Hand-over after the visit to the marine radioactivity group of a coastal research institute.

They map gamma emitters in sea water from a moving ship. A probe lowered at fixed stations costs them a day for a handful of spectra. They want a towed underwater gamma spectrometer without propulsion, for their own ships and their partners': five a year.

What is given:
- Crystal: sodium iodide, 80 x 400 mm, 7.4 kg. Its sealed can is 86 mm across and 406 mm long, with a glass window in an M82x1 neck 16 mm long.
- Tow cable: armoured, 10 mm, 1,200 m, breaks at 60 kN. Four cores; 82 ohms out and back.
- Deck unit: 48 V and an RS-485 line. The vehicle may draw 5 W.

What they need:
- Rated for 500 m, and proved at 1.5 times that pressure. The deep tows are slow; shallow transects run at up to 8 knots.
- At 8 knots it must pull down with at least 4 kN, and ride level within 5 degrees.
- It must fit a deck cradle 3.4 m long and 1.2 m wide, and weigh no more than 100 kg in air.
- It will bump the ship's side. For a knock of 1 m/s the crystal may see 30 g.
- It lives in salt water and on sunny decks, up to 50 °C.
- The group does its own repairs. They must be able to change the light sensor behind the crystal with hand tools, without cutting or regluing anything.

Cost aim: 30,000 euros each without crystal and cable, one-off costs included.

Our side: a general machine shop with welding, assembly and a pressure tank. Regular suppliers cover castings, forgings, sheet metal, plastics moulding, composites, 3D printing, rubber, springs, coatings, circuit boards and marine hardware.

## Design

**What the sea and the ship ask**

- Depth: 500 m is 5.0 MPa, and proof is 7.5 MPa.
- Speed: 8 knots is 4.12 m/s, so the dynamic pressure is 0.5 x 1025 x 4.12² = 8.7 kPa.
- Pull: I aim for 5 kN down, to keep a reserve over 4 kN. With drag, the tow point gets about 6 kN.
- Tail: I take 1 kN, sideways or vertical.
- Supply: 5 W through 82 ohms leaves 37 V of the 48 V.

**How to pull down, and how to stay level**

| Question | Option | At the brief's limits | Result |
|---|---|---|---|
| Downforce | Ballast | 4 kN needs 408 kg of weight in water | Over 100 kg |
| | One wing, 1.2 m span | 0.8 m² needs a 667 mm chord; 630 Nm at its feet with 5 kN | Loses |
| | Two wings, 1.0 x 0.4 m | 250 Nm at each wing's feet with 5 kN; drag on both sides of the hull | Chosen |
| Tail | On the hull's end | Arm about 0.45 m, so 0.79 m² of stabiliser | As big as the wings |
| | On a boom | Arm 1.75 m, 0.20 m² | Chosen |
| Trim | Motor | 340 Nm at 1 degree/s is 5.9 W before losses | Over 5 W |
| | Set on deck | No power, no seal | Chosen |

The wings need a lift coefficient of 5,000 / (8,700 x 0.8) = 0.72. They are set 10 degrees nose down, 394 mm apart, above and below the hull.

**Wings from rolled sheet**

A moulded or machined foil would load tooling or long milling onto five vehicles a year. The cost aim therefore decides for 8 mm sheet, rolled to a radius of 680 mm over 34 degrees. The camber gives lift and also stiffness: 250 Nm at the foot's edge makes about 22 MPa, against 59 MPa in a flat plate.

Rolled angles bolt each wing to a 20 mm strut plate. The struts sit in forks on a front clamp and a rear collar, so the hull's wall is not drilled. The upper strut has a horn that passes through its wing and carries the two tow cheeks.

**The pressure hull and its stainless nose**

The hull is 120 mm across with a 7 mm wall. As a long tube it buckles at 2E/(1-ν²) x (7/113)³ = 37 MPa, seven times the working pressure. The highest hoop stress is 55 MPa, where a turned line leaves 5.7 mm over the seal bore. At proof it is 82 MPa, below the roughly 110 MPa at which welded 6061 yields.

The nose cap is stainless: it takes the knocks and holds the connector's thread. Left nearly solid, it balances the tail. Stainless against aluminium in salt water would eat the hull, so a laminate ring sheathes the cap's spigot. Its 3 mm flange carries the end load: 56.5 kN on 1,620 mm² is 35 MPa, and 52 MPa at proof; phenolic plate takes over 200 MPa flatwise. Two O-rings seal outside the ring and two inside. Laminate sleeves and bushes keep the three lug bolts, which screw into the hull's lugs, insulated from the cap. Six zinc anodes protect cap, hull, struts and tail.

**A crystal that floats, a sensor that unscrews**

The 76 mm photomultiplier sits in a housing that screws onto the can's neck. A 100 N spring presses it on the window through an acetal cup. A foam sleeve centres its bulb in the housing. Stuck on, it would need regluing with each new sensor, so it is closed and only pulled over the glass. The squeezed foam bears on the glass with 0.015 MPa x 9,070 mm² = 136 N, and the housing drags on its PTFE skin with 15 N, so a friction of 0.11 is enough to hold it. If it slips, the can's neck stops it within 5 mm. A nickel-iron shield slips over it, so that the earth's field does not shift the gain as the ship turns.

The whole unit, 9.7 kg, floats on eighteen foam strips and two end pads. Stopping 1 m/s in 4 mm averages 13 g; I estimate a peak of 22 g across and 19 g lengthwise.

**Joints without motors**

- Tow pitch: the shackle's bow lies in a grooved bronze bush on an 18 mm sleeve. Pressure is 6,000 / (18 x 19.4) = 17 MPa. The cable socket hangs on the shackle pin like a chain link, free to roll and twist.
- Tail trim: the tail turns on an M10 bolt from -3 to +15 degrees, and a second bolt in a curved slot clamps it. An M8 index screw locks 0, 9, 12 or 15 degrees. With 1 kN on the stabiliser, 340 mm from the pivot, the shortest index arm of 52 mm gives 6.5 kN. That is 179 MPa on the screw's stress area of 36.6 mm², with no help from friction. Its order must name class A4-70, which yields in shear at about 260 MPa.
- Boom: 90 x 90 x 6 mm. With 1 kN sideways at the tail's end it sees 53 MPa at its first large hole and 31 MPa at the weld. The fin's blade sees most, 180 MPa where the cheeks grip it; 6061-T6 plate yields at 240 MPa. Fatigue there and at the weld has still to be worked out.

**Materials and processes at five a year**

| Pieces | Material | Process | What it asks |
|---|---|---|---|
| Nose cap | Stainless 316 | Turned, drilled | Flat faces for port seals |
| Hull tubes | 6061-T6 | Sawn, welded, turned | Seal bore cut after the lugs are welded |
| Rear closure, tube housing | 6061-T6 | Turned | Two chuckings |
| Clamp halves, collar, boom flange | 6061-T6 | Milled | Open slots |
| Struts, fin, stabiliser | 6061-T6 plate | Laser-cut, edges milled | Flat outlines |
| Wings | 5052-H32 | Laser-cut, rolled | One radius |
| Wing feet | 6061-T6 angle | Rolled, drilled | Same centre as the wing |
| Boom, spar, cleats | 6061-T6 | Sawn, drilled; trim slot milled | Stock sections |
| Tow cheeks, stringers | Stainless 316 | Laser-cut; stringers pressed to their curve | Plate and sheet |
| Isolating ring, lug sleeves | Phenolic laminate | Turned | Faces cut to suit |
| Cup, spring nut, rear disc | Acetal | Turned | Room to expand |
| Clamp liners; strips, pads and sleeve | EPDM; foam | Cut from sheet, the sleeve's ends joined | Constant thickness |

Bought: crystal, photomultiplier, shield, high-voltage module, depth sensor, leak probe, wet-mate connectors, shackle, spelter socket, anodes, seals and fasteners.

**Wires**

A pigtail from the tow cable plugs into an 11 mm lead at the tow point. The lead loops over the hull to the nose, where a clip takes its drag off the plug. Inside, two ribbon cables run along the hull's wall, through notches in the discs, to two of the three boards behind the detector.

**Assembly and service**

Weld, machine, coat and prove the hull. Build detector and boards as one chassis on the nose cap, slide it in and bolt the lugs. Test under vacuum. Add collar, clamp, struts with wings, boom, tail and tow fittings.

To change the photomultiplier, unplug the lead, take out the lug bolts and their bushes, jack the cap off with M12 screws and draw out the chassis. Then unplug the sensor's wires, open the cage, slide off the shield, take out the spring nut and unscrew the housing. The foam sleeve is pulled off the old bulb and onto the new one.

**Check against the brief**

| Target | Verdict |
|---|---|
| Given crystal | Met; the housing fits its M82x1 neck |
| 500 m, proof 7.5 MPa | To be tested; 82 MPa calculated at proof |
| 4 kN down at 8 knots | To be tested; 5 kN expected |
| Level within 5 degrees | To be tested; 12 degrees of trim expected |
| Cradle 3.4 x 1.2 m | Met: 3.04 m at full trim, 1.0 m |
| 100 kg | Met: 85 kg at most |
| Given tow cable | Met: 10 mm socket for 120 kN, shackle for 60 kN |
| 48 V, 5 W, RS-485 | Met: the 12 V, 5 V and isolated line supplies give 2.7 W, which is 3.9 W at an assumed converter efficiency of 70% |
| 30 g at 1 m/s | To be tested; 22 g expected |
| 50 °C on deck | To be tested; the rear disc grows 0.26 mm more than its socket, of 0.6 mm play. How fast the crystal cools when it goes from a hot deck into cold sea must be worked out and held against its supplier's limit; if it is too fast, the vehicle must be cooled in steps before launch |
| Salt water | To be tested; cap insulated from the hull, six anodes |
| Sensor change with hand tools | Met: all is undone by screws, threads and plugs, and the bulb's foam sleeve is pulled on without glue; whether it stays put while the housing slides on has still to be tried, but it can slip 5 mm at most |
| 30,000 euros | Not costed; served by rolled sheet, stock sections and no moulds. Suppliers' prices and shop hours must be added up before release |

Weak spots:
- At 8 knots the water pushes on upright cable with about 8,700 x 0.010 x 1.2 = 104 N per metre, so the vehicle stays well short of 500 m. That depth is for slow tows.
- It hangs about 26 degrees tail down in air, so the crew must guide the tail. I accept the slant, but a safe way to guide the tail is missed. Before release it must get a line that the crew works from inside the ship's rail; how it is stowed clear of the stabiliser under tow, and caught again at recovery, has to be worked out and tried.
- Phenolic laminate takes up some water. The isolating ring needs checking at each seal change. It has only 0.11 mm of play in the anodised bore, so swelling could jam the cap. This stays open until a soaked ring has been measured and drawn; if it binds, it must be made of glass-epoxy or get more play.

The model doesn't have the tail line yet.

design.py (build123d, millimetres) builds the pieces and their assembly, and ends with product, the parts list, where each made piece names the folder of its shop programs. Its other words: bodies: what moves as one, the first standing still; joins: how the copies of a body hold; joints: a tree, each at 0 in the pose drawn; after: joints that move first; holds_by: the pair that keeps a setting, or hand, or load; stops: copies that meet at the end of a range; cables: drawn only; order: each copy with the way it comes from, and how far; show: about six seconds of the product at work; stands: false if it is held, hung or bolted down; comes_out: pulls right out; slack: loose by nature, but captive; in_place: wound, tied or threaded where it sits; carries: the load of its use; yearly: how many are made in a year; spec: the ratings, loads, sizes and flows of such a product; turn: leaves its place by turning; drives: what moves each axis; tools: tool points with their payload; balances: it walks, flies, swims or balances. Part 1 of 3:

FILE: design.py
"""Towed underwater gamma spectrometer with a biplane depressor.

x runs along the span, y aft, z up. Stations (_Y) count aft from the middle of the struts, heights (_Z) up from the hull's axis.
"""

import math

from build123d import *


AXIS_Z = 245
EDGE = 0.5  # broken edges
LEAD_IN = 1
CLEAR = {3: 3.4, 4: 4.5, 6: 6.6, 8: 9, 10: 11, 12: 13}  # clearance holes
PITCH = {3: 0.5, 4: 0.7, 6: 1, 8: 1.25, 10: 1.5, 12: 1.75}
HEXAGON = {6: (10, 4, 5.2, 7), 8: (13, 5.3, 6.8, 9.2), 10: (16, 6.4, 8.4, 11.4), 12: (18, 7.5, 10.8, 14.4)}  # flats, head, nut, lock nut
WASHER = {6: (6.4, 12, 1.6), 8: (8.4, 16, 1.6), 10: (10.5, 20, 2), 12: (13, 24, 2.5)}  # ISO 7089
WIDE_WASHER = {10: (10.5, 30, 2.5)}  # ISO 7093
BOLT_THREAD_L = {10: 26, 12: 30}  # ISO 4014: the rest of the shank is plain
SOCKET_HEAD = {4: (7, 3), 6: (10, 5), 8: (13, 6)}  # ISO 4762: head, key
SUNK_HEAD = {3: (6.72, 2), 6: (13.44, 4)}  # ISO 10642: head, key

# Pressure housing, for 500 m of water
HULL_D = 120
HULL_BORE = 106
NOSE_Y, SEAM_Y = -967, -412
HULL_END_Y = 120  # inside the collar
ISOLATOR_T = 3  # the isolating ring's flange lies between cap and tube, and bears 35 MPa at depth
MOUTH_Y = NOSE_Y + ISOLATOR_T
DETECTOR_TUBE_L, ELECTRONICS_TUBE_L = SEAM_Y - MOUTH_Y, HULL_END_Y - SEAM_Y
SEAM_VEE, SEAM_DEPTH = 3, 5  # both girth welds fuse the whole wall, over a backing mandrel that is drawn out; their filler is left off
RING_LINE_AT, RING_LINE_W, RING_LINE_DEPTH = 17, 1, 0.3  # the fine turned line behind the cap
SEAL_BORE, SEAL_BORE_L, SEAL_PLAY = 108, 38, 0.16  # hard anodising takes 0.05 of the play
SEAL_RAMP, SEAL_RAMP_L = 1, 3  # lead-in for the O-rings
# The isolating ring sheathes the whole spigot, so that the stainless cap comes nowhere near the aluminium; two O-rings seal it outside and two inside
ISOLATOR_D, ISOLATOR_BORE, ISOLATOR_LAND, ISOLATOR_END_PLAY = SEAL_BORE - SEAL_PLAY, 96, 31, 0.3
SPIGOT_D = ISOLATOR_BORE - 0.1
MAIN_RING, SPIGOT_RING = (102, 3.5), (90, 3.5)  # radial seals, squeezed 20%
GROOVE_DEPTH, GROOVE_W, GROOVES = 2.8, 4.8, (11, 20)
GROOVE_D, SPIGOT_GROOVE_D = SEAL_BORE - 2 * GROOVE_DEPTH, ISOLATOR_BORE - 2 * GROOVE_DEPTH
PORT_RING = (14, 2)  # face seals of connector, test plug and depth sensor, squeezed 25%
PORT_GROOVE_D, PORT_GROOVE_DEPTH = 19.4, 1.5  # in their own shoulders: the sea presses each ring onto the groove's inner wall

# Nose cap: stainless steel, which takes the knocks and the connector's thread, and is left nearly solid to balance the tail
NOSE_L, NOSE_TIP_D = 175, 32
CONE_D, CONE_END, CONE_STEP = 110, 65, 1
NOSE_D, NOSE_BAND = 126, 37
NOSE_SPIGOT_L = 46
NOSE_BORE, NOSE_BORE_L = 60, 16
NOSE_WAY_D, NOSE_WAY_END = 20, 150
PORT_D, PORT_PITCH, PORT_DRILL, PORT_THREAD_L = 11.11, 1.27, 9.9, 18  # 7/16-20 UNF, for bulkhead connector, test plug and depth sensor
TEST_PORT_ANGLE, TEST_PORT_AT, TEST_PORT_BORE, TEST_PORT_SINK = 0, -19, 24, 7.5  # vacuum test port, sunk in the starboard side
TEST_PLUG_L, TEST_PLUG_HEAD_D, TEST_PLUG_HEAD_H = 14, 22, 6
DEPTH_PORT_ANGLE, DEPTH_PORT_AT = 300, -24  # a second such port, square to the flow, for the depth sensor
DIAPHRAGM_D, DIAPHRAGM_SINK, SENSOR_PIN_R = 9, 2, 7.5
SPANNER_PIN_D, SPANNER_PIN_DEPTH = 3, 3  # holes for a pin spanner
CLIP_ANGLE, CLIP_AT, CLIP_SCREW, CLIP_TAP_DEPTH = 24, -10, (6, 12), 12  # P-clip that takes the lead's drag off the plug
CLIP_W, CLIP_T, CLIP_REACH = 13, 2, 15
THIRDS = (90, 210, 330)  # lugs and stringers
LUG_R, LUG_W, LUG_ROUND = 72, 18, 6
CAP_LUG_FRONT, CAP_LUG_REAR = -61, -3
TUBE_LUG_FRONT, TUBE_LUG_L, TUBE_LUG_SLOPE = 25, 60, 20
LUG_BOLT, LUG_TAP_DEPTH = (8, 110), 28
LUG_SLEEVE_D, LUG_SLEEVE_BORE, LUG_SLEEVE_L = 16, 8.5, TUBE_LUG_FRONT - CAP_LUG_REAR  # faced to suit the welded lugs, so that the cap seats on its shoulder
JACK_D, JACK_THREAD_L, CAP_LUG_BORE = 12, 18, 12.5  # M12 screws, put in for the bolts, press on the sleeves and draw the cap
LUG_BUSH_D, LUG_BUSH_L, LUG_BUSH_FLANGE_D, LUG_BUSH_FLANGE_T = 12.3, 20, 17, 2  # bushes and sleeves insulate the stainless cap from the hull

# Rear closure: welded on, after which the hull's end is turned down to it to fit the collar
CLOSURE_L, CLOSURE_FLOOR = 60, 28
CLOSURE_SOCKET_L, CLOSURE_PLAY = 14, 0.6  # the chassis' rear disc runs down a cone into this socket, and still slides there on a hot deck
HULL_SEAT_D, HULL_SEAT_Y = 118, 78
HULL_SCREW, HULL_SCREW_R, HULL_TAP_DEPTH = (6, 20), 44, 17
HULL_SCREW_ANGLES = range(0, 360, 60)

# Zinc anodes: two on the fin, and one each on the starboard side of the nose cap, the hull and both struts
ANODE_D, ANODE_T, ANODE_Y, ANODE_Z, ANODE_BOLT = 30, 12, 1645, -69, (6, 45)
ANODE_SCREW, ANODE_TAP_DEPTH = (6, 25), 15
ANODE_PAD_D, ANODE_PAD_T, ANODE_PAD_ANGLE, ANODE_PAD_AT = 24, 20, 10, 65  # welded to the hull
STRUT_ANODE_Y, STRUT_ANODE_Z = 0, 110
CAP_ANODE_ANGLE, CAP_ANODE_AT, CAP_ANODE_BORE, CAP_ANODE_SINK = 58, -24, 34, 16  # sunk flush in the cap, which is insulated from the other anodes

# Wings, feet and struts
WING_SPAN, WING_T, WING_R, WING_ARC = 1000, 8, 680, 34  # WING_R is the hollow side's
INCIDENCE = 10
WING_Y, UPPER_WING_Z, LOWER_WING_Z = 5, 190, -204
STRUT_T, STRUT_NOSE_R, STRUT_GAP = 20, 8, 0.4
STRUT_ROOT_FRONT_Y, STRUT_TIP_FRONT_Y, STRUT_REAR_Y = -212, -198, 190
FOOT_LEG, FOOT_T, FOOT_ARC = 40, 6, 32
FOOT_BOLT, FOOT_ROW = (6, 45), 27  # the thread runs on through the lock nut's nylon ring, on the starboard side
FOOT_BOLT_ANGLES = [3 * (k - 4.5) for k in range(10)]
WING_SCREW, WING_SCREW_X = (6, 25), 35
WING_SCREW_ANGLES = [6 * (k - 2) for k in range(5)]

# Front clamp and rear collar
CLAMP_Y, CLAMP_L = -228, 100
CLAMP_HALF_W, CLAMP_EAR_Z, CLAMP_EAR_X, CLAMP_GAP = 80, 44, 58, 1.5
LINER_T, LINER_SQUEEZE, LINER_ARC, LINER_L = 2, 0.3, 174, 96
CLAMP_BORE = HULL_D + 2 * (LINER_T - LINER_SQUEEZE)
CLAMP_BOLT, CLAMP_BOLT_X, CLAMP_BOLT_YS = (8, 120), 70, (-208, -148)
FORK_W, FORK_ROOT_Z, FORK_TOP_Z, FORK_SLOT, FORK_FILLET = 44, 70, 95, STRUT_T + 0.4, 11  # the slot is milled to suit the plate, and the paint takes most of the play
FORK_BOLT, FORK_BOLT_Z = (8, 65), 84
FRONT_FORK_YS, REAR_FORK_YS = (-192, -146), (98, 160)
COLLAR_Y, COLLAR_L, COLLAR_SIDE_Z = 80, 100, 29
COLLAR_BORE = HULL_SEAT_D + 0.2  # bore and seat are left unpainted, and take the tail's bending
FLANGE_W, FLANGE_T, FLANGE_CORNER = 140, 12, 12
FLANGE_BOLT, FLANGE_BOLT_AT = (10, 45), 57
PILOT_D, PILOT_H, PILOT_PLAY, DRAIN_D = 60, 4, 0.2, 40
SCREW_BORE, SCREW_SINK = 11, 7  # counterbores for M6
DOWEL, DOWEL_AT, DOWEL_IN = (6, 16), (0, 57), 8  # the boom goes on one way up only

# Boom
BOOM_W, BOOM_WALL, BOOM_CORNER = 90, 6, 8
BOOM_FLANGE_Y = COLLAR_Y + COLLAR_L + FLANGE_T
BOOM_SEAT, BOOM_SEAT_PLAY = 2, 0.6
BOOM_Y, BOOM_END_Y = BOOM_FLANGE_Y + FLANGE_T - BOOM_SEAT, 1408
BOOM_HOLE_D = 62
BOOM_HOLE_YS = [647 + 100 * k for k in range(6)]
BOOM_SMALL_HOLE_D, BOOM_SMALL_HOLE_Y = 36, 1268

# Tail: fin and stabiliser turn as one on the pivot bolt; the trim bolt clamps them, and the index screw locks them.
# The wings turn the flow up at the stabiliser, so the hull tows level with the trailing edge raised by TRIM_LEVEL.
TRIM_RANGE, TRIM_LEVEL = (-3, 15), 12
TRIM_PIVOT_Y, TRIM_PIVOT_Z = 1310, -22  # off centre, so that the tail goes in one way up only
TRIM_BOLT_Y, TRIM_BOLT_Z = 1202, 4
TRIM_BOLT, TRIM_HOLE_D, TRIM_SLOT_W = (10, 110), 10.1, 11
# The index screw goes through the boom's starboard wall into the cheek. Each arm from the pivot has one thread in the cheek, and a hole in the boom for each of its settings
INDEX_SETTINGS = {84: (0, TRIM_LEVEL), 68: (TRIM_LEVEL + 3,), 52: (TRIM_LEVEL - 3,)}
INDEX_SCREW, INDEX_HOLE_D, INDEX_SLANT = (8, 20), 8.2, 8
TAIL_T, TAIL_NOSE_R, TAIL_END_Y = 10, 4, 1800
PANEL_DEPTH, PANEL_CORNER = 2.5, 9
FIN_H, FIN_TIP_Y, FIN_SWEEP, FIN_CORNER = 490, 1418, 9, 6
FIN_PANEL_YS, FIN_PANEL_ZS = (1462, 1778), (90, 225)
FIN_NOTCH_Y, FIN_NOTCH_ZS = 1428, (54, -76)
TONGUE_Y, TONGUE_TOP_Z, TONGUE_NOSE_Z, TONGUE_BELLY_Z, NECK_ZS = 1189, 30, -4, -36, (6, -30)  # it swings inside the boom
CHEEK_FLARE_Y, CHEEK_END_Y, CHEEK_END_ZS = 1466, 1496, (36, -44)  # the cheeks carry the neck and grip the fin's blade: 1 kN sideways at the tail's end gives 180 MPa
CHEEK_PLAY, CHEEK_CORNER, CHEEK_HOLE_D = 0.5, 10, 30  # the cheeks are faced to suit the boom
CHEEK_BOLT, CHEEK_BOLT_Y, CHEEK_BOLT_ZS = (8, 100), 1480, (22, -30)
CHEEK_T = (BOOM_W - 2 * BOOM_WALL - TAIL_T - CHEEK_PLAY) / 2
ROLL_PIN, ROLL_PIN_WALL, ROLL_PIN_GRIP, ROLL_PIN_YS = (6, 60), 1.2, 0.05, (1232, 1365)  # ISO 8752, 6.4 across when free
STABILISER_SPAN, STABILISER_Y, STABILISER_Z = 680, 1500, -15
STABILISER_PANEL_XS, STABILISER_PANEL_YS = (50, 320), ((1550, 1658), (1670, 1778))
HALVING_Y, HALVING_W = 1575, TAIL_T + 1  # fin and stabiliser are slotted into each other
SPAR_LEG, SPAR_T, SPAR_L, SPAR_Y, SPAR_WINDOW = 40, 4, 550, 1506, 48
SPAR_SCREW_XS, SPAR_ROW = (-240, -70, 70, 240), 23
CLEAT_LEG, CLEAT_T, CLEAT_L, CLEAT_Y, CLEAT_ROW = 30, 4, 200, 1690, 19
CLEAT_BOLT, CLEAT_FIN_HOLES, CLEAT_STABILISER_HOLES = (6, 30), (-80, 80), (-50, 50)

# Tow point
TOW_Y, TOW_Z = -99, 243
TOW_LEAN, TOW_MOST, TOW_PLAY = 22, 70, 20  # under tow the cable leans forward from upright to TOW_MOST, and swings and twists by TOW_PLAY
TOW_ROCK = 15  # the socket's bow rocks fore and aft between the eyes of the shackle
TOW_RESTS = (-86, 96)  # leans at which the slack link comes to rest, aft and forward
HORN_L, HORN_TOP_Z, HORN_CORNER = 62, 216, 6
HORN_SLOT_W, HORN_SLOT_L = STRUT_T + 2, HORN_L + 16
HORN_BOLT, HORN_HOLE_D, HORN_BOLT_Z, HORN_BOLT_PITCH = (10, 60), 10.5, 197, 30
TOW_CHEEK_T, TOW_CHEEK_R, TOW_CHEEK_FOOT = 10, 17, 14
TOW_BOLT, TOW_HOLE_D = (12, 75), 12.2
SPLIT_PIN, SPLIT_PIN_AT = (3.2, 20), 67  # ISO 1234, behind the nut
TOW_SLEEVE_D = 18  # clamped between the cheeks, it bears the tow bolt's preload; the bush turns on it
BUSH_D, BUSH_ROOT_D, BUSH_PLAY, BUSH_END_PLAY = 23.6, 22, 0.15, 0.6  # a thimble, grooved to the shackle's bar, that passes between its eyes
SHACKLE_BAR, SHACKLE_W, SHACKLE_EYE, SHACKLE_REACH = 12, 24, 22, 48
SHACKLE_PLAY = 0.2  # the forged bar is so much under size
BOW_GAP, BOW_LEG, BOW_CROWN, BOW_T, BOW_ROUND = 24, 11, 14, 16, 5  # the socket's bow, forged in one with it
SOCKET_AT, SOCKET_L, SOCKET_BASE_D, SOCKET_TOP_D, SOCKET_SKIRT = 106, 58, 47, 25, 4
BASKET_D, BASKET_THROAT_D, BASKET_L = 24, 11, 46  # cone for the potted armour
TOW_CABLE_D, TOW_CABLE_SHOWN = 10, 150

# Lead
LEAD_D, PIGTAIL_D, RIBBON_T, COAX_D = 11, 5, 1.3, 3
PLUG_D, CONNECTOR_L, PLUG_L = 25, 22, 36
INSERT_D, INSERT_L = 15, 12
BOOT_D, BOOT_BEND, BOOT_SPLAY, BOOT_L, BOOT_TAPER, BOOT_ANGLE = 17, 14, 15, 60, 25, 45
BRACKET_T, BRACKET_R, BRACKET_W, BRACKET_REACH, BRACKET_OUT, BRACKET_DIP = 3, 3, 26, 28, 26, 18
BRACKET_SLOT = PIGTAIL_D + 2  # the pigtail lifts out through it when the tow cable is taken off
INLINE_D, INLINE_L, INLINE_THREAD, INLINE_TAIL = 18, 26, 12, 14

# Detector and chassis
CRYSTAL_CAN_D, CRYSTAL_CAN_L = 86, 406  # round a NaI(Tl) crystal of 80 x 400
CAN_NECK_D, CAN_NECK_PITCH, CAN_NECK_L = 82, 1, 16  # M82 x 1 round the window: the tube's housing screws on up to the can's shoulder
LIGHT_RING, LIGHT_GROOVE_AT, LIGHT_GROOVE_W = (80, 1.5), 1.5, 2.2  # shuts the light out of that joint, squeezed 20%
TUBE_FACE_D, TUBE_BULB_L, TUBE_CONE_L, TUBE_NECK_D, TUBE_BASE_D, TUBE_BASE_L, TUBE_L = 76, 48, 17, 52, 57, 30, 135
TUBE_L_TOLERANCE = 3  # the glass is sold so much longer or shorter
PIN_CIRCLE, PIN_COUNT, PIN_D, PIN_L, KEY_D = 44.5, 14, 2.4, 10, 19  # JEDEC B14-38 base
TUBE_SOCKET_L, TUBE_SOCKET_FLANGE_D, TUBE_SOCKET_FLANGE_T = 18, 70, 4
TUBE_SOCKET_RECESS_D, TUBE_SOCKET_RECESS, CONTACT_GRIP = 36, 3, 0.05
OPTICAL_PAD_D, OPTICAL_PAD_T = 78, 2
WRAP_T, WRAP_L, WRAP_AT = 2, 38, 3  # closed sleeve of soft urethane foam, pulled over the tube's bulb without glue and squeezed 25% by 15 kPa; the housing slides over it with 15 N
HOUSING_D, HOUSING_BORE, HOUSING_FLOOR = 86.2, 79, 18
HOUSING_MOUTH_D, HOUSING_MOUTH_L, HOUSING_THREAD_L, HOUSING_RELIEF_L = 82.4, 5, 8, 3.5
SHIELD_D, SHIELD_WALL, SHIELD_LAP = 88, 0.8, 40
SHIELD_SCREW, SHIELD_SCREW_R, SHIELD_TAP_DEPTH = (3, 8), 23, 10
TAG_D, TAG_T, TAG_REACH, EARTH_D = 6, 0.5, 7, 1.5
SEAT_PLAY, CUP_BORE, CUP_L, CUP_FLOOR, WIRE_HOLE_D = 0.4, 64, 50, 8, 24
SPRING_D, SPRING_WIRE, SPRING_COILS, SPRING_FREE, SPRING_L, SPRING_SEAT = 30, 2.5, 4, 50, 25, 2  # 100 N keep the tube on the window up to 24 g
# The spring nut is screwed in until it meets the cup, backed off one turn and locked, so that a tube of any length has the same force and the same stop
SPRING_NUT_D, SPRING_NUT_PITCH, SPRING_NUT_FLOOR, SPRING_NUT_HOLE_D, SPRING_NUT_PIN_R = 36, 1, 6, 18, 13
CUP_STOP = SPRING_NUT_PITCH
LOCK_SCREW, LOCK_SCREW_AT, LOCK_THREAD_L = (4, 8), 6, 12
# Crystal, tube and shield, 9.7 kg, float as one on strips and pads of closed-cell EVA of 150 kg/m3 (0.25 MPa at 25%, 0.5 MPa at 50%).
# A knock of 1 m/s is stopped across in 4 mm at 22 g, with 6 mm of room to the stringers, and lengthwise in 4.8 mm at 19 g, with 12 mm.
FOAM_D, FOAM_ARC, FOAM_COUNT = 108, 24, 6  # the bore squeezes the strips by 1
FOAM_T, FOAM_L, FOAM_ATS = (FOAM_D - CRYSTAL_CAN_D) / 2, 55, (10, 260)  # two rings of strips on the can and one on the shield, balanced about the centre of mass
SHIELD_FOAM_T, SHIELD_FOAM_L, SHIELD_FOAM_AT = (FOAM_D - SHIELD_D) / 2, 30, 10
PAD_D, PAD_BORE, PAD_T, PAD_SQUEEZE = 85, 54, 15, 3
DISC_D, DISC_T, DISC_LAND, DISC_PILOT_L, DISC_PLAY = 104, 24, 4, 3, 0.1  # the discs pass a drawn bore at its lowest limit
DISC_SCREW, DISC_SCREW_R, DISC_SCREW_ANGLES, DISC_TAP_DEPTH = (6, 30), 40, (0, 120, 240), 15
STRINGER_T, STRINGER_ARC, STRINGER_END_PLAY = 2, 20, 0.5  # curved to the hull, and flush with the discs' rims
STRINGER_R = DISC_D / 2 - STRINGER_T
STRINGER_SCREW, STRINGER_SCREW_ATS, STRINGER_TAP_DEPTH = (3, 10), (5, 14), 10  # from a disc's padded face
WIRE_ANGLE, WIRE_R, WIRE_NOTCH, WIRE_SLOT_R = 30, 51, 12, 20  # two ribbon cables lie side by side along the hull's wall
REAR_DISC_D, REAR_DISC_T, REAR_DISC_LEAD_IN = 99.7, 18, 3
TRAY_L, TRAY_W, TRAY_T, TRAY_R, TRAY_FLANGE, TRAY_Z = 336, 76, 2, 2, 22, -14
TRAY_LIP, TRAY_RELIEF = 14, 1  # with its side lips it rings far above the cable's strumming
TRAY_SCREW, TRAY_SCREW_X, TRAY_SCREW_DROP, TRAY_TAP_DEPTH = (4, 10), 18, 14, 10
STANDOFF_D, STANDOFF_H = 4.2, 8
BOARD_L, BOARD_W, BOARD_T, BOARD_CORNER, BOARD_HOLE_D, BOARD_HOLE_IN, BOARD_PITCH = 96, 64, 1.6, 3, 3.2, 5, 106
BOARD_HOLES = [(i * (BOARD_L / 2 - BOARD_HOLE_IN), j * (BOARD_W / 2 - BOARD_HOLE_IN)) for i in (-1, 1) for j in (-1, 1)]
BOARD_STATIONS = (-BOARD_PITCH, 0, BOARD_PITCH)  # high voltage, analyser, power and line
DIVIDER_D = 60
HV_MODULE, HV_MODULE_AT = (44, 28, 13), (6, 0)
HEADER_PITCH, HEADER_W, HEADER_H, HV_HEADER_PITCH = 2.5, 5.8, 10, 8  # JST XH, and the high-voltage header
HV_OUT_AT, HV_CONTROL_AT = (-39, 0), (39, -9)
SIGNAL_IN_AT, CONTROL_OUT_AT, ANALYSER_BUS_AT = (-39, 12), (-39, -9), (39, 0)
DEPTH_IN_AT, LEAK_IN_AT = (26, 22), (30, -24)
POWER_BUS_AT, LINE_IN_AT = (-39, 0), (39, 8)
DIVIDER_HV_AT, DIVIDER_SIGNAL_AT, DIVIDER_EARTH_AT = (-5, 0), (5, 0), (9, 5)
DESICCANT = (50, 90, 12)
LEAK_PROBE, LEAK_PROBE_Z = (20, 10, 3), -43  # at the foot of the rear disc, where water gathers
PROBE_SCREW, PROBE_SCREW_X, PROBE_TAP_DEPTH = (3, 10), 5, 10

# Stations along the chassis
FRONT_DISC_Y = NOSE_Y + NOSE_SPIGOT_L
PAD_Y = FRONT_DISC_Y + DISC_T
CRYSTAL_Y = PAD_Y + PAD_T - PAD_SQUEEZE
HOUSING_Y = CRYSTAL_Y + CRYSTAL_CAN_L
WINDOW_Y = HOUSING_Y + CAN_NECK_L
TUBE_Y = WINDOW_Y + OPTICAL_PAD_T
TUBE_SOCKET_Y = TUBE_Y + TUBE_L
DIVIDER_Y = TUBE_SOCKET_Y + TUBE_SOCKET_L
SPRING_Y = TUBE_SOCKET_Y + CUP_L - SPRING_SEAT
SPRING_NUT_Y = TUBE_SOCKET_Y + CUP_L + CUP_STOP
SPRING_NUT_L = SPRING_Y + SPRING_L + SPRING_NUT_FLOOR - SPRING_NUT_Y
HOUSING_L = SPRING_NUT_Y + SPRING_NUT_L + TUBE_L_TOLERANCE + CUP_STOP - HOUSING_Y
SHIELD_END_Y = HOUSING_Y + HOUSING_L + SHIELD_WALL
MIDDLE_DISC_Y = round(SHIELD_END_Y + PAD_T - PAD_SQUEEZE)
TRAY_Y = MIDDLE_DISC_Y + DISC_T
STRINGER_Y = FRONT_DISC_Y + DISC_LAND + STRINGER_END_PLAY
STRINGER_L = TRAY_Y - DISC_LAND - STRINGER_END_PLAY - STRINGER_Y


def polar(radius, angle):
    return radius * math.cos(math.radians(angle)), radius * math.sin(math.radians(angle))


def eased(corners):
    """The points of a turned outline. A third number on a corner chamfers it."""
    points = []
    for k, (r, z, *cut) in enumerate(corners):
        for other in (corners[k - 1], corners[(k + 1) % len(corners)]) if cut else ():
            share = cut[0] / math.dist((r, z), other[:2])
            points.append((r + (other[0] - r) * share, z + (other[1] - z) * share))
        points += [] if cut else [(r, z)]
    return points


def half_section(corners):
    """The sketch that is revolved about Z."""
    with BuildSketch(Plane.XZ) as half:
        Polygon(*eased(corners), align=None)
    return half.sketch


def ring_section(bore, outside, z0, z1):
    return half_section([(bore / 2, z0), (outside / 2, z0), (outside / 2, z1), (bore / 2, z1)])


def rounded_outline(corners):
    """A flat outline. A third number on a corner rounds it."""
    with BuildSketch() as flat:
        Polygon(*[c[:2] for c in corners], align=None)
        for c in corners:
            if len(c) > 2:
                fillet(flat.vertices().sort_by_distance((*c[:2], 0))[0], c[2])
    return flat.sketch


def radial(angle, radius, z):
    """A place on a round face about Z, with z pointing outward."""
    return Rot(0, 0, angle) * Location((radius, 0, z), (0, 90, 0))


def wing_centre(wing_z):
    """Station and height of the line about which a wing is rolled."""
    y, z = polar(WING_R, 90 + INCIDENCE)
    return WING_Y + y, wing_z + z


def on_camber(wing_z, radius, angle):
    """Station and height of a point that lies at an angle from a wing's mid-chord."""
    (y, z), (dy, dz) = wing_centre(wing_z), polar(radius, INCIDENCE + angle - 90)
    return y + dy, z + dz


def camber_height(wing_z, radius, y):
    centre_y, centre_z = wing_centre(wing_z)
    return centre_z - math.sqrt(radius**2 - (y - centre_y) ** 2)


def round_wing(angle, radius=WING_R, x=0):
    """A place on a wing or foot, with z toward the hollow side."""
    return Pos(x, 0, WING_R) * Rot(angle, 0, 0) * Pos(0, 0, -radius)


# ---------------------------------------------------------------- pressure housing

NOSE_OUTSIDE = [(NOSE_TIP_D / 2, -NOSE_L, LEAD_IN), (CONE_D / 2, -CONE_END), (CONE_D / 2 + CONE_STEP, -CONE_END), (NOSE_D / 2, -NOSE_BAND)]
NOSE_SPIGOT = [(NOSE_D / 2, 0, LEAD_IN), (SPIGOT_D / 2, 0), (SPIGOT_D / 2, NOSE_SPIGOT_L, LEAD_IN)]
NOSE_FLOOR = NOSE_SPIGOT_L - NOSE_BORE_L
NOSE_INSIDE = [(NOSE_BORE / 2, NOSE_SPIGOT_L, LEAD_IN), (NOSE_BORE / 2, NOSE_FLOOR)]
DISC_SCREWS = [polar(DISC_SCREW_R, a) for a in DISC_SCREW_ANGLES]
TEST_PORT, CLIP_SEAT = radial(TEST_PORT_ANGLE, NOSE_D / 2, TEST_PORT_AT), radial(CLIP_ANGLE, NOSE_D / 2, CLIP_AT)
DEPTH_PORT, CAP_ANODE = radial(DEPTH_PORT_ANGLE, NOSE_D / 2, DEPTH_PORT_AT), radial(CAP_ANODE_ANGLE, NOSE_D / 2, CAP_ANODE_AT)


def make_nose_cap():
    with BuildPart() as cap:
        revolve(half_section([(0, -NOSE_L), *NOSE_OUTSIDE, *NOSE_SPIGOT, *NOSE_INSIDE, (0, NOSE_FLOOR)]), Axis.Z)
        for z in GROOVES:
            revolve(ring_section(SPIGOT_GROOVE_D, HULL_D, z, z + GROOVE_W), Axis.Z, mode=Mode.SUBTRACT)
        revolve(ring_section(0, NOSE_WAY_D, -NOSE_WAY_END, NOSE_FLOOR), Axis.Z, mode=Mode.SUBTRACT)
        Hole(PORT_D / 2)
        with Locations(*[(*at, NOSE_SPIGOT_L) for at in DISC_SCREWS]):
            Hole(DISC_SCREW[0] / 2, DISC_TAP_DEPTH)
        with Locations(TEST_PORT, DEPTH_PORT):
            CounterBoreHole(PORT_D / 2, TEST_PORT_BORE / 2, TEST_PORT_SINK, TEST_PORT_SINK + PORT_THREAD_L)
            Hole(PORT_DRILL / 2, NOSE_D / 2)
        with Locations(CLIP_SEAT):
            Hole(CLIP_SCREW[0] / 2, CLIP_TAP_DEPTH)
        with Locations(CAP_ANODE):
            CounterBoreHole(ANODE_SCREW[0] / 2, CAP_ANODE_BORE / 2, CAP_ANODE_SINK, CAP_ANODE_SINK + ANODE_TAP_DEPTH)
    return cap.part


ISOLATOR_L = NOSE_SPIGOT_L - ISOLATOR_END_PLAY
ISOLATOR_OUTSIDE = [(HULL_D / 2, 0), (HULL_D / 2, ISOLATOR_T), (ISOLATOR_D / 2, ISOLATOR_T), (ISOLATOR_D / 2, ISOLATOR_LAND), (DISC_D / 2, ISOLATOR_LAND + 5), (DISC_D / 2, ISOLATOR_L, EDGE)]
ISOLATOR_INSIDE = [(ISOLATOR_BORE / 2, ISOLATOR_L, EDGE), (ISOLATOR_BORE / 2, SEAL_RAMP_L), (ISOLATOR_BORE / 2 + SEAL_RAMP, 0)]


def make_isolating_ring():
    """It is caught between the cap's shoulder and the front disc, and comes out with them."""
    with BuildPart() as ring:
        revolve(half_section([*ISOLATOR_OUTSIDE, *ISOLATOR_INSIDE]), Axis.Z)
        for z in GROOVES:
            revolve(ring_section(GROOVE_D, HULL_D, z, z + GROOVE_W), Axis.Z, mode=Mode.SUBTRACT)
    return ring.part


def weld_bevel(outside, z, inward):
    """Half the vee of a girth weld, from the root face out; inward is the way along Z in which the metal lies."""
    root = HULL_D / 2 - SEAM_DEPTH
    return [(root, z), (outside / 2, z + inward * SEAM_VEE * (outside / 2 - root) / SEAM_DEPTH)]


FRONT_MOUTH = [(SEAL_BORE / 2 + SEAL_RAMP, 0), (SEAL_BORE / 2, SEAL_RAMP_L), (SEAL_BORE / 2, SEAL_BORE_L), (HULL_BORE / 2, SEAL_BORE_L + SEAL_RAMP_L)]


def make_detector_tube():
    with BuildPart() as tube:
        revolve(half_section([*FRONT_MOUTH, (HULL_BORE / 2, DETECTOR_TUBE_L), *weld_bevel(HULL_D, DETECTOR_TUBE_L, -1), (HULL_D / 2, 0, EDGE)]), Axis.Z)
        revolve(ring_section(HULL_D - 2 * RING_LINE_DEPTH, HULL_D, RING_LINE_AT, RING_LINE_AT + RING_LINE_W), Axis.Z, mode=Mode.SUBTRACT)
    return tube.part


HULL_SEAT = [*weld_bevel(HULL_SEAT_D, ELECTRONICS_TUBE_L, -1), (HULL_SEAT_D / 2, HULL_SEAT_Y - SEAM_Y), (HULL_D / 2, HULL_SEAT_Y - SEAM_Y - SEAL_RAMP_L)]


def make_electronics_tube():
    with BuildPart() as tube:
        revolve(half_section([(HULL_BORE / 2, 0), (HULL_BORE / 2, ELECTRONICS_TUBE_L), *HULL_SEAT, *reversed(weld_bevel(HULL_D, 0, 1))]), Axis.Z)
    return tube.part


CLOSURE_DEPTH, CLOSURE_BORE = CLOSURE_L - CLOSURE_FLOOR, REAR_DISC_D + CLOSURE_PLAY
CLOSURE_HOLLOW = [(HULL_BORE / 2, 0), (CLOSURE_BORE / 2, CLOSURE_DEPTH - CLOSURE_SOCKET_L), (CLOSURE_BORE / 2, CLOSURE_DEPTH)]
HULL_SCREWS = [polar(HULL_SCREW_R, a) for a in HULL_SCREW_ANGLES]


def make_rear_closure():
    with BuildPart() as closure:
        revolve(half_section([*CLOSURE_HOLLOW, (0, CLOSURE_DEPTH), (0, CLOSURE_L), (HULL_SEAT_D / 2, CLOSURE_L, LEAD_IN), *reversed(weld_bevel(HULL_SEAT_D, 0, 1))]), Axis.Z)
        with Locations(*[(*at, CLOSURE_L) for at in HULL_SCREWS]):
            Hole(HULL_SCREW[0] / 2, HULL_TAP_DEPTH)
    return closure.part


def make_anode_pad():
    with BuildPart() as pad:
        revolve(half_section([(0, 0), (ANODE_PAD_D / 2, 0), (ANODE_PAD_D / 2, ANODE_PAD_T, EDGE), (0, ANODE_PAD_T)]), Axis.Z)
        with Locations((0, 0, ANODE_PAD_T)):
            Hole(ANODE_SCREW[0] / 2, ANODE_TAP_DEPTH)
    return pad.part


# A lug's bolt runs along Z, and x points away from the hull.
CAP_LUG_TOE = NOSE_D / 2 + (CAP_LUG_FRONT + NOSE_BAND) * (NOSE_D / 2 - CONE_D / 2 - CONE_STEP) / (CONE_END - NOSE_BAND)
CAP_LUG_OUTLINE = [(CAP_LUG_TOE - LUG_R, CAP_LUG_FRONT), (LUG_W / 2, CAP_LUG_FRONT), (LUG_W / 2, CAP_LUG_REAR), (NOSE_D / 2 - LUG_R, CAP_LUG_REAR), (NOSE_D / 2 - LUG_R, -NOSE_BAND)]
TUBE_LUG_OUTLINE = [(HULL_D / 2 - LUG_R, 0), (LUG_W / 2, 0), (LUG_W / 2, TUBE_LUG_L - TUBE_LUG_SLOPE), (HULL_D / 2 - LUG_R + 5, TUBE_LUG_L), (HULL_D / 2 - LUG_R, TUBE_LUG_L)]


def lug_blank(outline):
    with BuildPart() as lug:
        with BuildSketch() as section:
            with Locations((-LUG_W / 2, 0)):
                Rectangle(2 * LUG_W, LUG_W)
            fillet(section.vertices().group_by(Axis.X)[-1], LUG_ROUND)
        extrude(amount=2 * TUBE_LUG_L, both=True)
        extrude(Plane.XZ * rounded_outline(outline), LUG_W, both=True, mode=Mode.INTERSECT)
    return lug.part


def make_cap_lug():
    with BuildPart() as lug:
        add(lug_blank(CAP_LUG_OUTLINE))
        Hole(JACK_D / 2)
        with Locations((0, 0, CAP_LUG_REAR - JACK_THREAD_L)):
            Cylinder(CAP_LUG_BORE / 2, -CAP_LUG_FRONT, align=(Align.CENTER, Align.CENTER, Align.MAX), mode=Mode.SUBTRACT)
    return lug.part


def make_tube_lug():
    with BuildPart() as lug:
        add(lug_blank(TUBE_LUG_OUTLINE))
        Hole(LUG_BOLT[0] / 2, LUG_TAP_DEPTH)
    return lug.part


def plain_tube(outside, bore, length):
    with BuildPart() as tube:
        revolve(ring_section(bore, outside, 0, length), Axis.Z)
    return tube.part


def bore_line(corners):
    """The points of a ring's bore, from its face z = 0 to the other."""
    return eased([(HULL_D, 0), *corners, (HULL_D, corners[-1][1])])[1:-1]


def sleeve_bore(bore, length):
    return bore_line([(bore / 2, 0, EDGE), (bore / 2, length, EDGE)])


def eased_sleeve(outside, bore, length):
    with BuildPart() as sleeve:
        revolve(half_section([*sleeve_bore(bore, length), (outside / 2, length, EDGE), (outside / 2, 0, EDGE)]), Axis.Z)
    return sleeve.part


def make_lug_sleeve():
    return eased_sleeve(LUG_SLEEVE_D, LUG_SLEEVE_BORE, LUG_SLEEVE_L)


def make_lug_bush():
    bore = CLEAR[LUG_BOLT[0]] / 2
    with BuildPart() as bush:
        revolve(half_section([(bore, -LUG_BUSH_L), (LUG_BUSH_D / 2, -LUG_BUSH_L, EDGE), (LUG_BUSH_D / 2, 0), (LUG_BUSH_FLANGE_D / 2, 0),
                              (LUG_BUSH_FLANGE_D / 2, LUG_BUSH_FLANGE_T), (bore, LUG_BUSH_FLANGE_T)]), Axis.Z)
    return bush.part


# ---------------------------------------------------------------- frame

def fork_side(side_x, side_z, shoulder=()):
    """A quarter of the outline of clamp and collar, from the side face up to the fork."""
    return [(side_x, side_z), *shoulder, (FORK_W / 2, FORK_ROOT_Z, FORK_FILLET), (FORK_W / 2, FORK_TOP_Z)]


def mirrored(corners):
    return [*corners, *[(-x, *rest) for x, *rest in reversed(corners)]]


def flipped(corners):
    return [*corners, *[(x, -y, *rest) for x, y, *rest in reversed(corners)]]


def fork_slot():
    """The slot for a strut, with its lead-in."""
    half = FORK_SLOT / 2
    return rounded_outline(mirrored([(half, FORK_ROOT_Z), (half, FORK_TOP_Z - LEAD_IN), (half + 2 * LEAD_IN, FORK_TOP_Z + LEAD_IN)]))


def clamp_outline():
    with BuildSketch() as outline:
        add(rounded_outline(mirrored([(CLAMP_HALF_W, CLAMP_GAP / 2), *fork_side(CLAMP_HALF_W, CLAMP_EAR_Z, [(CLAMP_EAR_X, CLAMP_EAR_Z, FORK_FILLET)])])))
        Circle(CLAMP_BORE / 2, mode=Mode.SUBTRACT)
    return outline.sketch


def make_clamp_half():
    with BuildPart() as clamp:
        extrude(clamp_outline(), CLAMP_L)
        extrude(fork_slot(), CLAMP_L, mode=Mode.SUBTRACT)
        with Locations(*[Location((s * CLAMP_BOLT_X, CLAMP_EAR_Z, y - CLAMP_Y), (-90, 0, 0)) for s in (-1, 1) for y in CLAMP_BOLT_YS]):
            Hole(CLEAR[CLAMP_BOLT[0]] / 2)
        with Locations(*[Location((0, FORK_BOLT_Z, y - CLAMP_Y), (0, 90, 0)) for y in FRONT_FORK_YS]):
            Hole(CLEAR[FORK_BOLT[0]] / 2)
    return clamp.part


def shell_strip(bore, wall, arc, length):
    """A strip of sheet that lies round Z, with its middle on +X."""
    with BuildPart() as strip:
        revolve(ring_section(bore, bore + 2 * wall, 0, length).rotate(Axis.Z, -arc / 2), Axis.Z, arc)
    return strip.part


def make_clamp_liner():
    return shell_strip(HULL_D, LINER_T, LINER_ARC, LINER_L)


def collar_outline():
    return rounded_outline(flipped(mirrored(fork_side(FLANGE_W / 2, COLLAR_SIDE_Z))))


def flange_outline():
    with BuildSketch() as outline:
        RectangleRounded(FLANGE_W, FLANGE_W, FLANGE_CORNER)
    return outline.sketch


FLANGE_HOLES = [(i * FLANGE_BOLT_AT, j * FLANGE_BOLT_AT) for i in (-1, 1) for j in (-1, 1)]


def make_rear_collar():
    back = COLLAR_L + FLANGE_T
    with BuildPart() as collar:
        extrude(collar_outline(), COLLAR_L)
        extrude(Pos(0, 0, COLLAR_L) * flange_outline(), FLANGE_T)
        revolve(half_section([(0, 0), (COLLAR_BORE / 2 + LEAD_IN, 0), (COLLAR_BORE / 2, LEAD_IN), (COLLAR_BORE / 2, COLLAR_L), (PILOT_D / 2, COLLAR_L),
                              (PILOT_D / 2, back - LEAD_IN), (PILOT_D / 2 + LEAD_IN, back), (0, back)]), Axis.Z, mode=Mode.SUBTRACT)
        for turn in (0, 180):
            extrude(Rot(0, 0, turn) * fork_slot(), COLLAR_L, mode=Mode.SUBTRACT)
        with Locations(*[Location((0, s * FORK_BOLT_Z, y - COLLAR_Y), (0, 90, 0)) for s in (-1, 1) for y in REAR_FORK_YS]):
            Hole(CLEAR[FORK_BOLT[0]] / 2)
        with Locations(*[(*at, back) for at in FLANGE_HOLES]):
            Hole(CLEAR[FLANGE_BOLT[0]] / 2, FLANGE_T)
        with Locations(*[(*at, back) for at in HULL_SCREWS]):
            CounterBoreHole(CLEAR[HULL_SCREW[0]] / 2, SCREW_BORE / 2, SCREW_SINK, FLANGE_T)
        with Locations((*DOWEL_AT, back)):
            Hole(DOWEL[0] / 2, DOWEL_IN + 1)
    return collar.part


UPPER_ROW_R, LOWER_ROW_R = WING_R + WING_T + FOOT_ROW, WING_R - FOOT_ROW
HORN_HOLES = [(TOW_Y + s * HORN_BOLT_PITCH / 2, HORN_BOLT_Z) for s in (-1, 1)]
STRUT_ROOT_Z = FORK_ROOT_Z + STRUT_GAP


def strut_shape(side):
    """The wing's height, the radius of the edge that faces it, and the two ends of the leading edge: side is 1 above the hull, -1 below."""
    wing_z, radius = (UPPER_WING_Z, WING_R + WING_T + STRUT_GAP) if side > 0 else (LOWER_WING_Z, WING_R - STRUT_GAP)
    return wing_z, radius, (STRUT_ROOT_FRONT_Y, side * STRUT_ROOT_Z), (STRUT_TIP_FRONT_Y, camber_height(wing_z, radius, STRUT_TIP_FRONT_Y))


def strut_outline(side):
    wing_z, radius, root, tip = strut_shape(side)
    rear = (STRUT_REAR_Y, camber_height(wing_z, radius, STRUT_REAR_Y))
    with BuildSketch() as outline:
        with BuildLine():
            Polyline(tip, root, (STRUT_REAR_Y, root[1]), rear)
            ThreePointArc(rear, on_camber(wing_z, radius, 0), tip)
        make_face()
        if side > 0:  # the horn stands up through the wing and carries the tow cheeks
            with Locations((TOW_Y, HORN_TOP_Z - HORN_L / 2)):
                RectangleRounded(HORN_L, HORN_L, HORN_CORNER)
            fillet([outline.vertices().sort_by_distance((y, camber_height(wing_z, radius, y), 0))[0] for y in (TOW_Y - HORN_L / 2, TOW_Y + HORN_L / 2)], HORN_CORNER + 1)
    return outline.sketch


def strut_holes(side):
    """Holes by their diameter."""
    wing_z, row = (UPPER_WING_Z, UPPER_ROW_R) if side > 0 else (LOWER_WING_Z, LOWER_ROW_R)
    holes = {CLEAR[FOOT_BOLT[0]]: [on_camber(wing_z, row, a) for a in FOOT_BOLT_ANGLES],
             CLEAR[FORK_BOLT[0]]: [(y, side * FORK_BOLT_Z) for y in FRONT_FORK_YS + REAR_FORK_YS]}
    return holes | ({HORN_HOLE_D: HORN_HOLES} if side > 0 else {})


def nose_rounds(start, end, thickness, radius):
    """What the rounding of a straight leading edge takes off a plate that lies about the plane x = 0 and aft of the edge."""
    way = (Vector(0, *end) - Vector(0, *start)).normalized()
    aft = Vector(0, abs(way.Z), -way.Y * math.copysign(1, way.Z))
    with BuildPart() as waste:
        with BuildSketch(Plane(Vector(0, *start) - way * thickness / 4, aft, way)):
            Rectangle(2 * radius, 2 * thickness)
            RectangleRounded(4 * radius, thickness, radius, align=(Align.MIN, Align.CENTER), mode=Mode.SUBTRACT)
        extrude(amount=math.dist(start, end) + thickness / 2)
    return waste.part


def strut_anode(side):
    """The anode's seat, on the starboard face."""
    return Location((-STRUT_T / 2, STRUT_ANODE_Y, side * STRUT_ANODE_Z), (0, -90, 0))


def strut(side):
    with BuildPart() as plate:
        extrude(Plane.YZ * strut_outline(side), STRUT_T / 2, both=True)
        add(nose_rounds(*strut_shape(side)[2:], STRUT_T, STRUT_NOSE_R), mode=Mode.SUBTRACT)
        for d, places in strut_holes(side).items():
            with Locations(Plane.YZ), Locations(*places):
                Hole(d / 2)
        with Locations(strut_anode(side)):
            Hole(ANODE_SCREW[0] / 2, ANODE_TAP_DEPTH)
    return plate.part


def make_upper_strut():
    return strut(1)


def make_lower_strut():
    return strut(-1)


def rolled(section, arc):
    """A section in the plane y = 0, carried round the wing's camber to both sides."""
    centre = Axis((0, 0, WING_R), (1, 0, 0))
    with BuildPart() as part:
        revolve((Plane.XZ * rounded_outline(section)).rotate(centre, -arc / 2), centre, arc)
    return part.part


def wing_screw_places(radius):
    return [round_wing(a, radius, s * WING_SCREW_X) for a in WING_SCREW_ANGLES for s in (-1, 1)]


WING_SECTION = [(-WING_SPAN / 2, -WING_T), (WING_SPAN / 2, -WING_T), (WING_SPAN / 2, 0), (-WING_SPAN / 2, 0)]
HORN_ANGLE = math.degrees(math.asin((TOW_Y - wing_centre(UPPER_WING_Z)[0]) / WING_R)) - INCIDENCE
SINK_D = SUNK_HEAD[WING_SCREW[0]][0]


def make_upper_wing():
    with BuildPart() as wing:
        add(rolled(WING_SECTION, WING_ARC))
        with Locations(*wing_screw_places(WING_R)):
            Hole(CLEAR[WING_SCREW[0]] / 2, 2 * WING_T)
        with BuildSketch(Plane(round_wing(HORN_ANGLE))):
            RectangleRounded(HORN_SLOT_W, HORN_SLOT_L, 2)
        extrude(amount=2 * WING_T, both=True, mode=Mode.SUBTRACT)
    return wing.part


def make_lower_wing():
    with BuildPart() as wing:
        add(rolled(WING_SECTION, WING_ARC))
        with Locations(*[place * Rot(180, 0, 90) for place in wing_screw_places(WING_R + WING_T + EDGE)]):
            CounterSinkHole(CLEAR[WING_SCREW[0]] / 2, SINK_D / 2 + EDGE, 2 * WING_T, 90)
    return wing.part


def angle_section(leg, wall):
    return [(0, 0), (leg, 0), (leg, wall), (wall, wall), (wall, leg), (0, leg)]


UPPER_FOOT_SECTION = [(STRUT_T / 2 + x, -WING_T - z) for x, z in reversed(angle_section(FOOT_LEG, FOOT_T))]
LOWER_FOOT_SECTION = [(STRUT_T / 2 + x, z) for x, z in angle_section(FOOT_LEG, FOOT_T)]


def foot_bolt_places(radius, x):
    return [round_wing(a, radius, x) * Rot(0, math.copysign(90, x), 0) for a in FOOT_BOLT_ANGLES]


def make_upper_foot():
    with BuildPart() as foot:
        add(rolled(UPPER_FOOT_SECTION, FOOT_ARC))
        with Locations(*foot_bolt_places(UPPER_ROW_R, STRUT_T / 2 + FOOT_T)):
            Hole(CLEAR[FOOT_BOLT[0]] / 2, FOOT_T)
        with Locations(*[round_wing(a, WING_R + WING_T + FOOT_T + EDGE, WING_SCREW_X) * Rot(180, 0, 90) for a in WING_SCREW_ANGLES]):
            CounterSinkHole(CLEAR[WING_SCREW[0]] / 2, SINK_D / 2 + EDGE, 2 * FOOT_T, 90)
    return foot.part


def make_lower_foot():
    with BuildPart() as foot:
        add(rolled(LOWER_FOOT_SECTION, FOOT_ARC))
        with Locations(*foot_bolt_places(LOWER_ROW_R, STRUT_T / 2 + FOOT_T)):
            Hole(CLEAR[FOOT_BOLT[0]] / 2, FOOT_T)
        with Locations(*[round_wing(a, WING_R, WING_SCREW_X) for a in WING_SCREW_ANGLES]):
            Hole(CLEAR[WING_SCREW[0]] / 2, 2 * FOOT_T)
    return foot.part


# ---------------------------------------------------------------- boom and tail

def make_boom_flange():
    with BuildPart() as flange:
        extrude(flange_outline(), FLANGE_T)
        pilot = (PILOT_D - PILOT_PLAY) / 2
        revolve(half_section([(0, -PILOT_H), (pilot, -PILOT_H, LEAD_IN), (pilot, 0), (0, 0)]), Axis.Z)
        with BuildSketch(Plane.XY.offset(FLANGE_T)):
            RectangleRounded(BOOM_W + BOOM_SEAT_PLAY, BOOM_W + BOOM_SEAT_PLAY, BOOM_CORNER)
        extrude(amount=-BOOM_SEAT, mode=Mode.SUBTRACT)
        Hole(DRAIN_D / 2)
        with Locations(*FLANGE_HOLES):
            Hole(CLEAR[FLANGE_BOLT[0]] / 2)
        with Locations(DOWEL_AT):
            Hole(CLEAR[DOWEL[0]] / 2)
    return flange.part


TRIM_HOLES = [(TRIM_PIVOT_Y, TRIM_PIVOT_Z), (TRIM_BOLT_Y, TRIM_BOLT_Z)]
TRIM_ARM = math.dist(*TRIM_HOLES)


def index_place(arm, setting=0):
    y, z = polar(arm, INDEX_SLANT + setting)
    return TRIM_PIVOT_Y + y, TRIM_PIVOT_Z + z


INDEX_THREADS = [index_place(arm) for arm in INDEX_SETTINGS]
INDEX_HOLES = [Location((-BOOM_W / 2, y - BOOM_Y, z), (0, -90, 0)) for arm, settings in INDEX_SETTINGS.items() for y, z in (index_place(arm, s) for s in settings)]


def trim_arc():
    """Start, middle and end of the trim slot's centre line, along the boom. The bolt meets the slot's ends at the ends of the range."""
    arm = Vector(TRIM_HOLES[1]) - Vector(TRIM_HOLES[0])
    play = math.degrees((TRIM_SLOT_W - TRIM_BOLT[0]) / 2 / TRIM_ARM)
    return [Vector(TRIM_PIVOT_Y - BOOM_Y, TRIM_PIVOT_Z) + arm.rotate(Axis.Z, a) for a in (TRIM_RANGE[0] + play, sum(TRIM_RANGE) / 2, TRIM_RANGE[1] - play)]


def trim_slot():
    with BuildSketch() as slot:
        with BuildLine(mode=Mode.PRIVATE) as centre:
            ThreePointArc(*trim_arc())
        SlotArc(centre.edge(), TRIM_SLOT_W)
    return slot.sketch

def make_boom():
    with BuildPart() as boom:
        with BuildSketch(Plane.XZ):
            RectangleRounded(BOOM_W, BOOM_W, BOOM_CORNER)
            RectangleRounded(BOOM_W - 2 * BOOM_WALL, BOOM_W - 2 * BOOM_WALL, BOOM_CORNER - BOOM_WALL, mode=Mode.SUBTRACT)
        extrude(amount=BOOM_Y - BOOM_END_Y)
        with BuildSketch(Plane.YZ):
            with Locations(*[(y - BOOM_Y, 0) for y in BOOM_HOLE_YS]):
                Circle(BOOM_HOLE_D / 2)
            with Locations((BOOM_SMALL_HOLE_Y - BOOM_Y, 0)):
                Circle(BOOM_SMALL_HOLE_D / 2)
            with Locations((TRIM_PIVOT_Y - BOOM_Y, TRIM_PIVOT_Z)):
                Circle(TRIM_HOLE_D / 2)
            add(trim_slot())
        extrude(amount=BOOM_W, both=True, mode=Mode.SUBTRACT)
        with Locations(*INDEX_HOLES):
            Hole(INDEX_HOLE_D / 2, 2 * BOOM_WALL)
    return boom.part


FIN_LEADING_EDGES = [((FIN_TIP_Y - (FIN_H / 2 - abs(z)) * math.tan(math.radians(FIN_SWEEP)), z), (FIN_TIP_Y, math.copysign(FIN_H / 2, z))) for z in FIN_NOTCH_ZS]
FIN_PANELS = [(FIN_PANEL_YS, [s * z for z in FIN_PANEL_ZS]) for s in (1, -1)]
FIN_WINDOW = ([SPAR_Y + (SPAR_LEG + s * SPAR_WINDOW) / 2 for s in (-1, 1)], [STABILISER_Z + (s * SPAR_WINDOW - TAIL_T - SPAR_LEG) / 2 for s in (-1, 1)])
TONGUE = [(FIN_NOTCH_Y, NECK_ZS[0], CHEEK_CORNER), (TRIM_PIVOT_Y, TONGUE_TOP_Z), (TONGUE_Y, TONGUE_TOP_Z, CHEEK_CORNER),
          (TONGUE_Y, TONGUE_NOSE_Z, CHEEK_CORNER), (TRIM_PIVOT_Y, TONGUE_BELLY_Z), (FIN_NOTCH_Y, NECK_ZS[1], CHEEK_CORNER)]
CHEEK_BOLT_HOLES = [(CHEEK_BOLT_Y, z) for z in CHEEK_BOLT_ZS]
FIN_HOLES = {TRIM_HOLE_D: TRIM_HOLES, ROLL_PIN[0]: [(y, 0) for y in ROLL_PIN_YS], CLEAR[CHEEK_BOLT[0]]: CHEEK_BOLT_HOLES,
             CLEAR[CLEAT_BOLT[0]]: [(CLEAT_Y + y, STABILISER_Z + s * (TAIL_T / 2 + CLEAT_ROW)) for s in (1, -1) for y in CLEAT_FIN_HOLES] + [(ANODE_Y, ANODE_Z)]}


def pocket(us, vs, corner):
    """A rounded rectangle between two pairs of limits."""
    with BuildSketch() as outline:
        with Locations((sum(us) / 2, sum(vs) / 2)):
            RectangleRounded(abs(us[1] - us[0]), abs(vs[1] - vs[0]), corner)
    return outline.sketch


def fin_outline():
    upper, lower = [[(TAIL_END_Y, tip[1], FIN_CORNER), tip, root, (FIN_NOTCH_Y, root[1], FIN_CORNER)] for root, tip in FIN_LEADING_EDGES]
    with BuildSketch() as outline:
        add(rounded_outline([*upper, *TONGUE, *reversed(lower)]))
        with Locations((TAIL_END_Y, STABILISER_Z)):
            SlotOverall(2 * (TAIL_END_Y - HALVING_Y) + HALVING_W, HALVING_W, mode=Mode.SUBTRACT)
    return outline.sketch


def make_fin():
    with BuildPart() as fin:
        extrude(Plane.YZ * fin_outline(), TAIL_T / 2, both=True)
        for edge in FIN_LEADING_EDGES:
            add(nose_rounds(*edge, TAIL_T, TAIL_NOSE_R), mode=Mode.SUBTRACT)
        for side in (-1, 1):
            for panel in FIN_PANELS:
                extrude(Plane.YZ.offset(side * TAIL_T / 2) * pocket(*panel, PANEL_CORNER), PANEL_DEPTH, both=True, mode=Mode.SUBTRACT)
        extrude(Plane.YZ * pocket(*FIN_WINDOW, FIN_CORNER), TAIL_T, both=True, mode=Mode.SUBTRACT)
        for d, places in FIN_HOLES.items():
            with Locations(Plane.YZ), Locations(*places):
                Hole(d / 2)
    return fin.part


STABILISER_PANELS = [([s * x for x in STABILISER_PANEL_XS], ys) for s in (-1, 1) for ys in STABILISER_PANEL_YS]
STABILISER_CLEAT_HOLES = [(s * (TAIL_T / 2 + CLEAT_ROW), CLEAT_Y + y) for s in (-1, 1) for y in CLEAT_STABILISER_HOLES]
STABILISER_SPAR_HOLES = [(x, SPAR_Y + SPAR_ROW) for x in SPAR_SCREW_XS]


def stabiliser_outline():
    with BuildSketch() as outline:
        add(rounded_outline(mirrored([(STABILISER_SPAN / 2, STABILISER_Y), (STABILISER_SPAN / 2, TAIL_END_Y, FIN_CORNER)])))
        with Locations((0, STABILISER_Y)):
            SlotOverall(2 * (HALVING_Y - STABILISER_Y) + HALVING_W, HALVING_W, rotation=90, mode=Mode.SUBTRACT)
    return outline.sketch


def make_stabiliser():
    with BuildPart() as stabiliser:
        extrude(stabiliser_outline(), TAIL_T / 2, both=True)
        fillet(stabiliser.edges().filter_by(Axis.X).group_by(Axis.Y)[0], TAIL_NOSE_R)
        for side in (-1, 1):
            for panel in STABILISER_PANELS:
                extrude(Pos(0, 0, side * TAIL_T / 2) * pocket(*panel, PANEL_CORNER), PANEL_DEPTH, both=True, mode=Mode.SUBTRACT)
        with Locations(*STABILISER_CLEAT_HOLES):
            Hole(CLEAR[CLEAT_BOLT[0]] / 2)
        with Locations(*[(*at, TAIL_T / 2) for at in STABILISER_SPAR_HOLES]):
            CounterSinkHole(CLEAR[WING_SCREW[0]] / 2, SINK_D / 2, TAIL_T, 90)
    return stabiliser.part


def drilled_angle(leg, wall, length, row, d, holes_in_x_leg, holes_in_y_leg=()):
    """A length of stock angle along Z, with its heel on the axis."""
    with BuildPart() as angle:
        extrude(rounded_outline(angle_section(leg, wall)), length / 2, both=True)
        with Locations(*[Location((row, 0, z), (90, 0, 0)) for z in holes_in_x_leg], *[Location((0, row, z), (0, 90, 0)) for z in holes_in_y_leg]):
            Hole(d / 2)
    return angle.part


def make_spar():
    return drilled_angle(SPAR_LEG, SPAR_T, SPAR_L, SPAR_ROW, CLEAR[WING_SCREW[0]], SPAR_SCREW_XS)


def make_cleat():
    return drilled_angle(CLEAT_LEG, CLEAT_T, CLEAT_L, CLEAT_ROW, CLEAR[CLEAT_BOLT[0]], CLEAT_STABILISER_HOLES, CLEAT_FIN_HOLES)


CHEEK_HOLES = {CLEAR[TRIM_BOLT[0]]: TRIM_HOLES, ROLL_PIN[0]: FIN_HOLES[ROLL_PIN[0]], CLEAR[CHEEK_BOLT[0]]: CHEEK_BOLT_HOLES}


def cheek_outline():
    upper, lower = [[(CHEEK_END_Y, z, CHEEK_CORNER), (CHEEK_FLARE_Y, z, CHEEK_CORNER)] for z in CHEEK_END_ZS]
    return rounded_outline([*upper, *TONGUE, *reversed(lower)])


def make_tongue_cheek():
    with BuildPart() as cheek:
        extrude(Plane.YZ * cheek_outline(), CHEEK_T / 2, both=True)
        for d, places in CHEEK_HOLES.items():
            with Locations(Plane.YZ), Locations(*places):
                Hole(d / 2)
        with Locations(Plane.YZ), Locations((BOOM_SMALL_HOLE_Y, 0)):
            Hole(CHEEK_HOLE_D / 2)
        with Locations(Plane.YZ), Locations(*INDEX_THREADS):
            Hole(INDEX_SCREW[0] / 2)
    return cheek.part


# ---------------------------------------------------------------- tow point

TOW_CHEEK_HOLES = [(y - TOW_Y, z - TOW_Z) for y, z in HORN_HOLES]
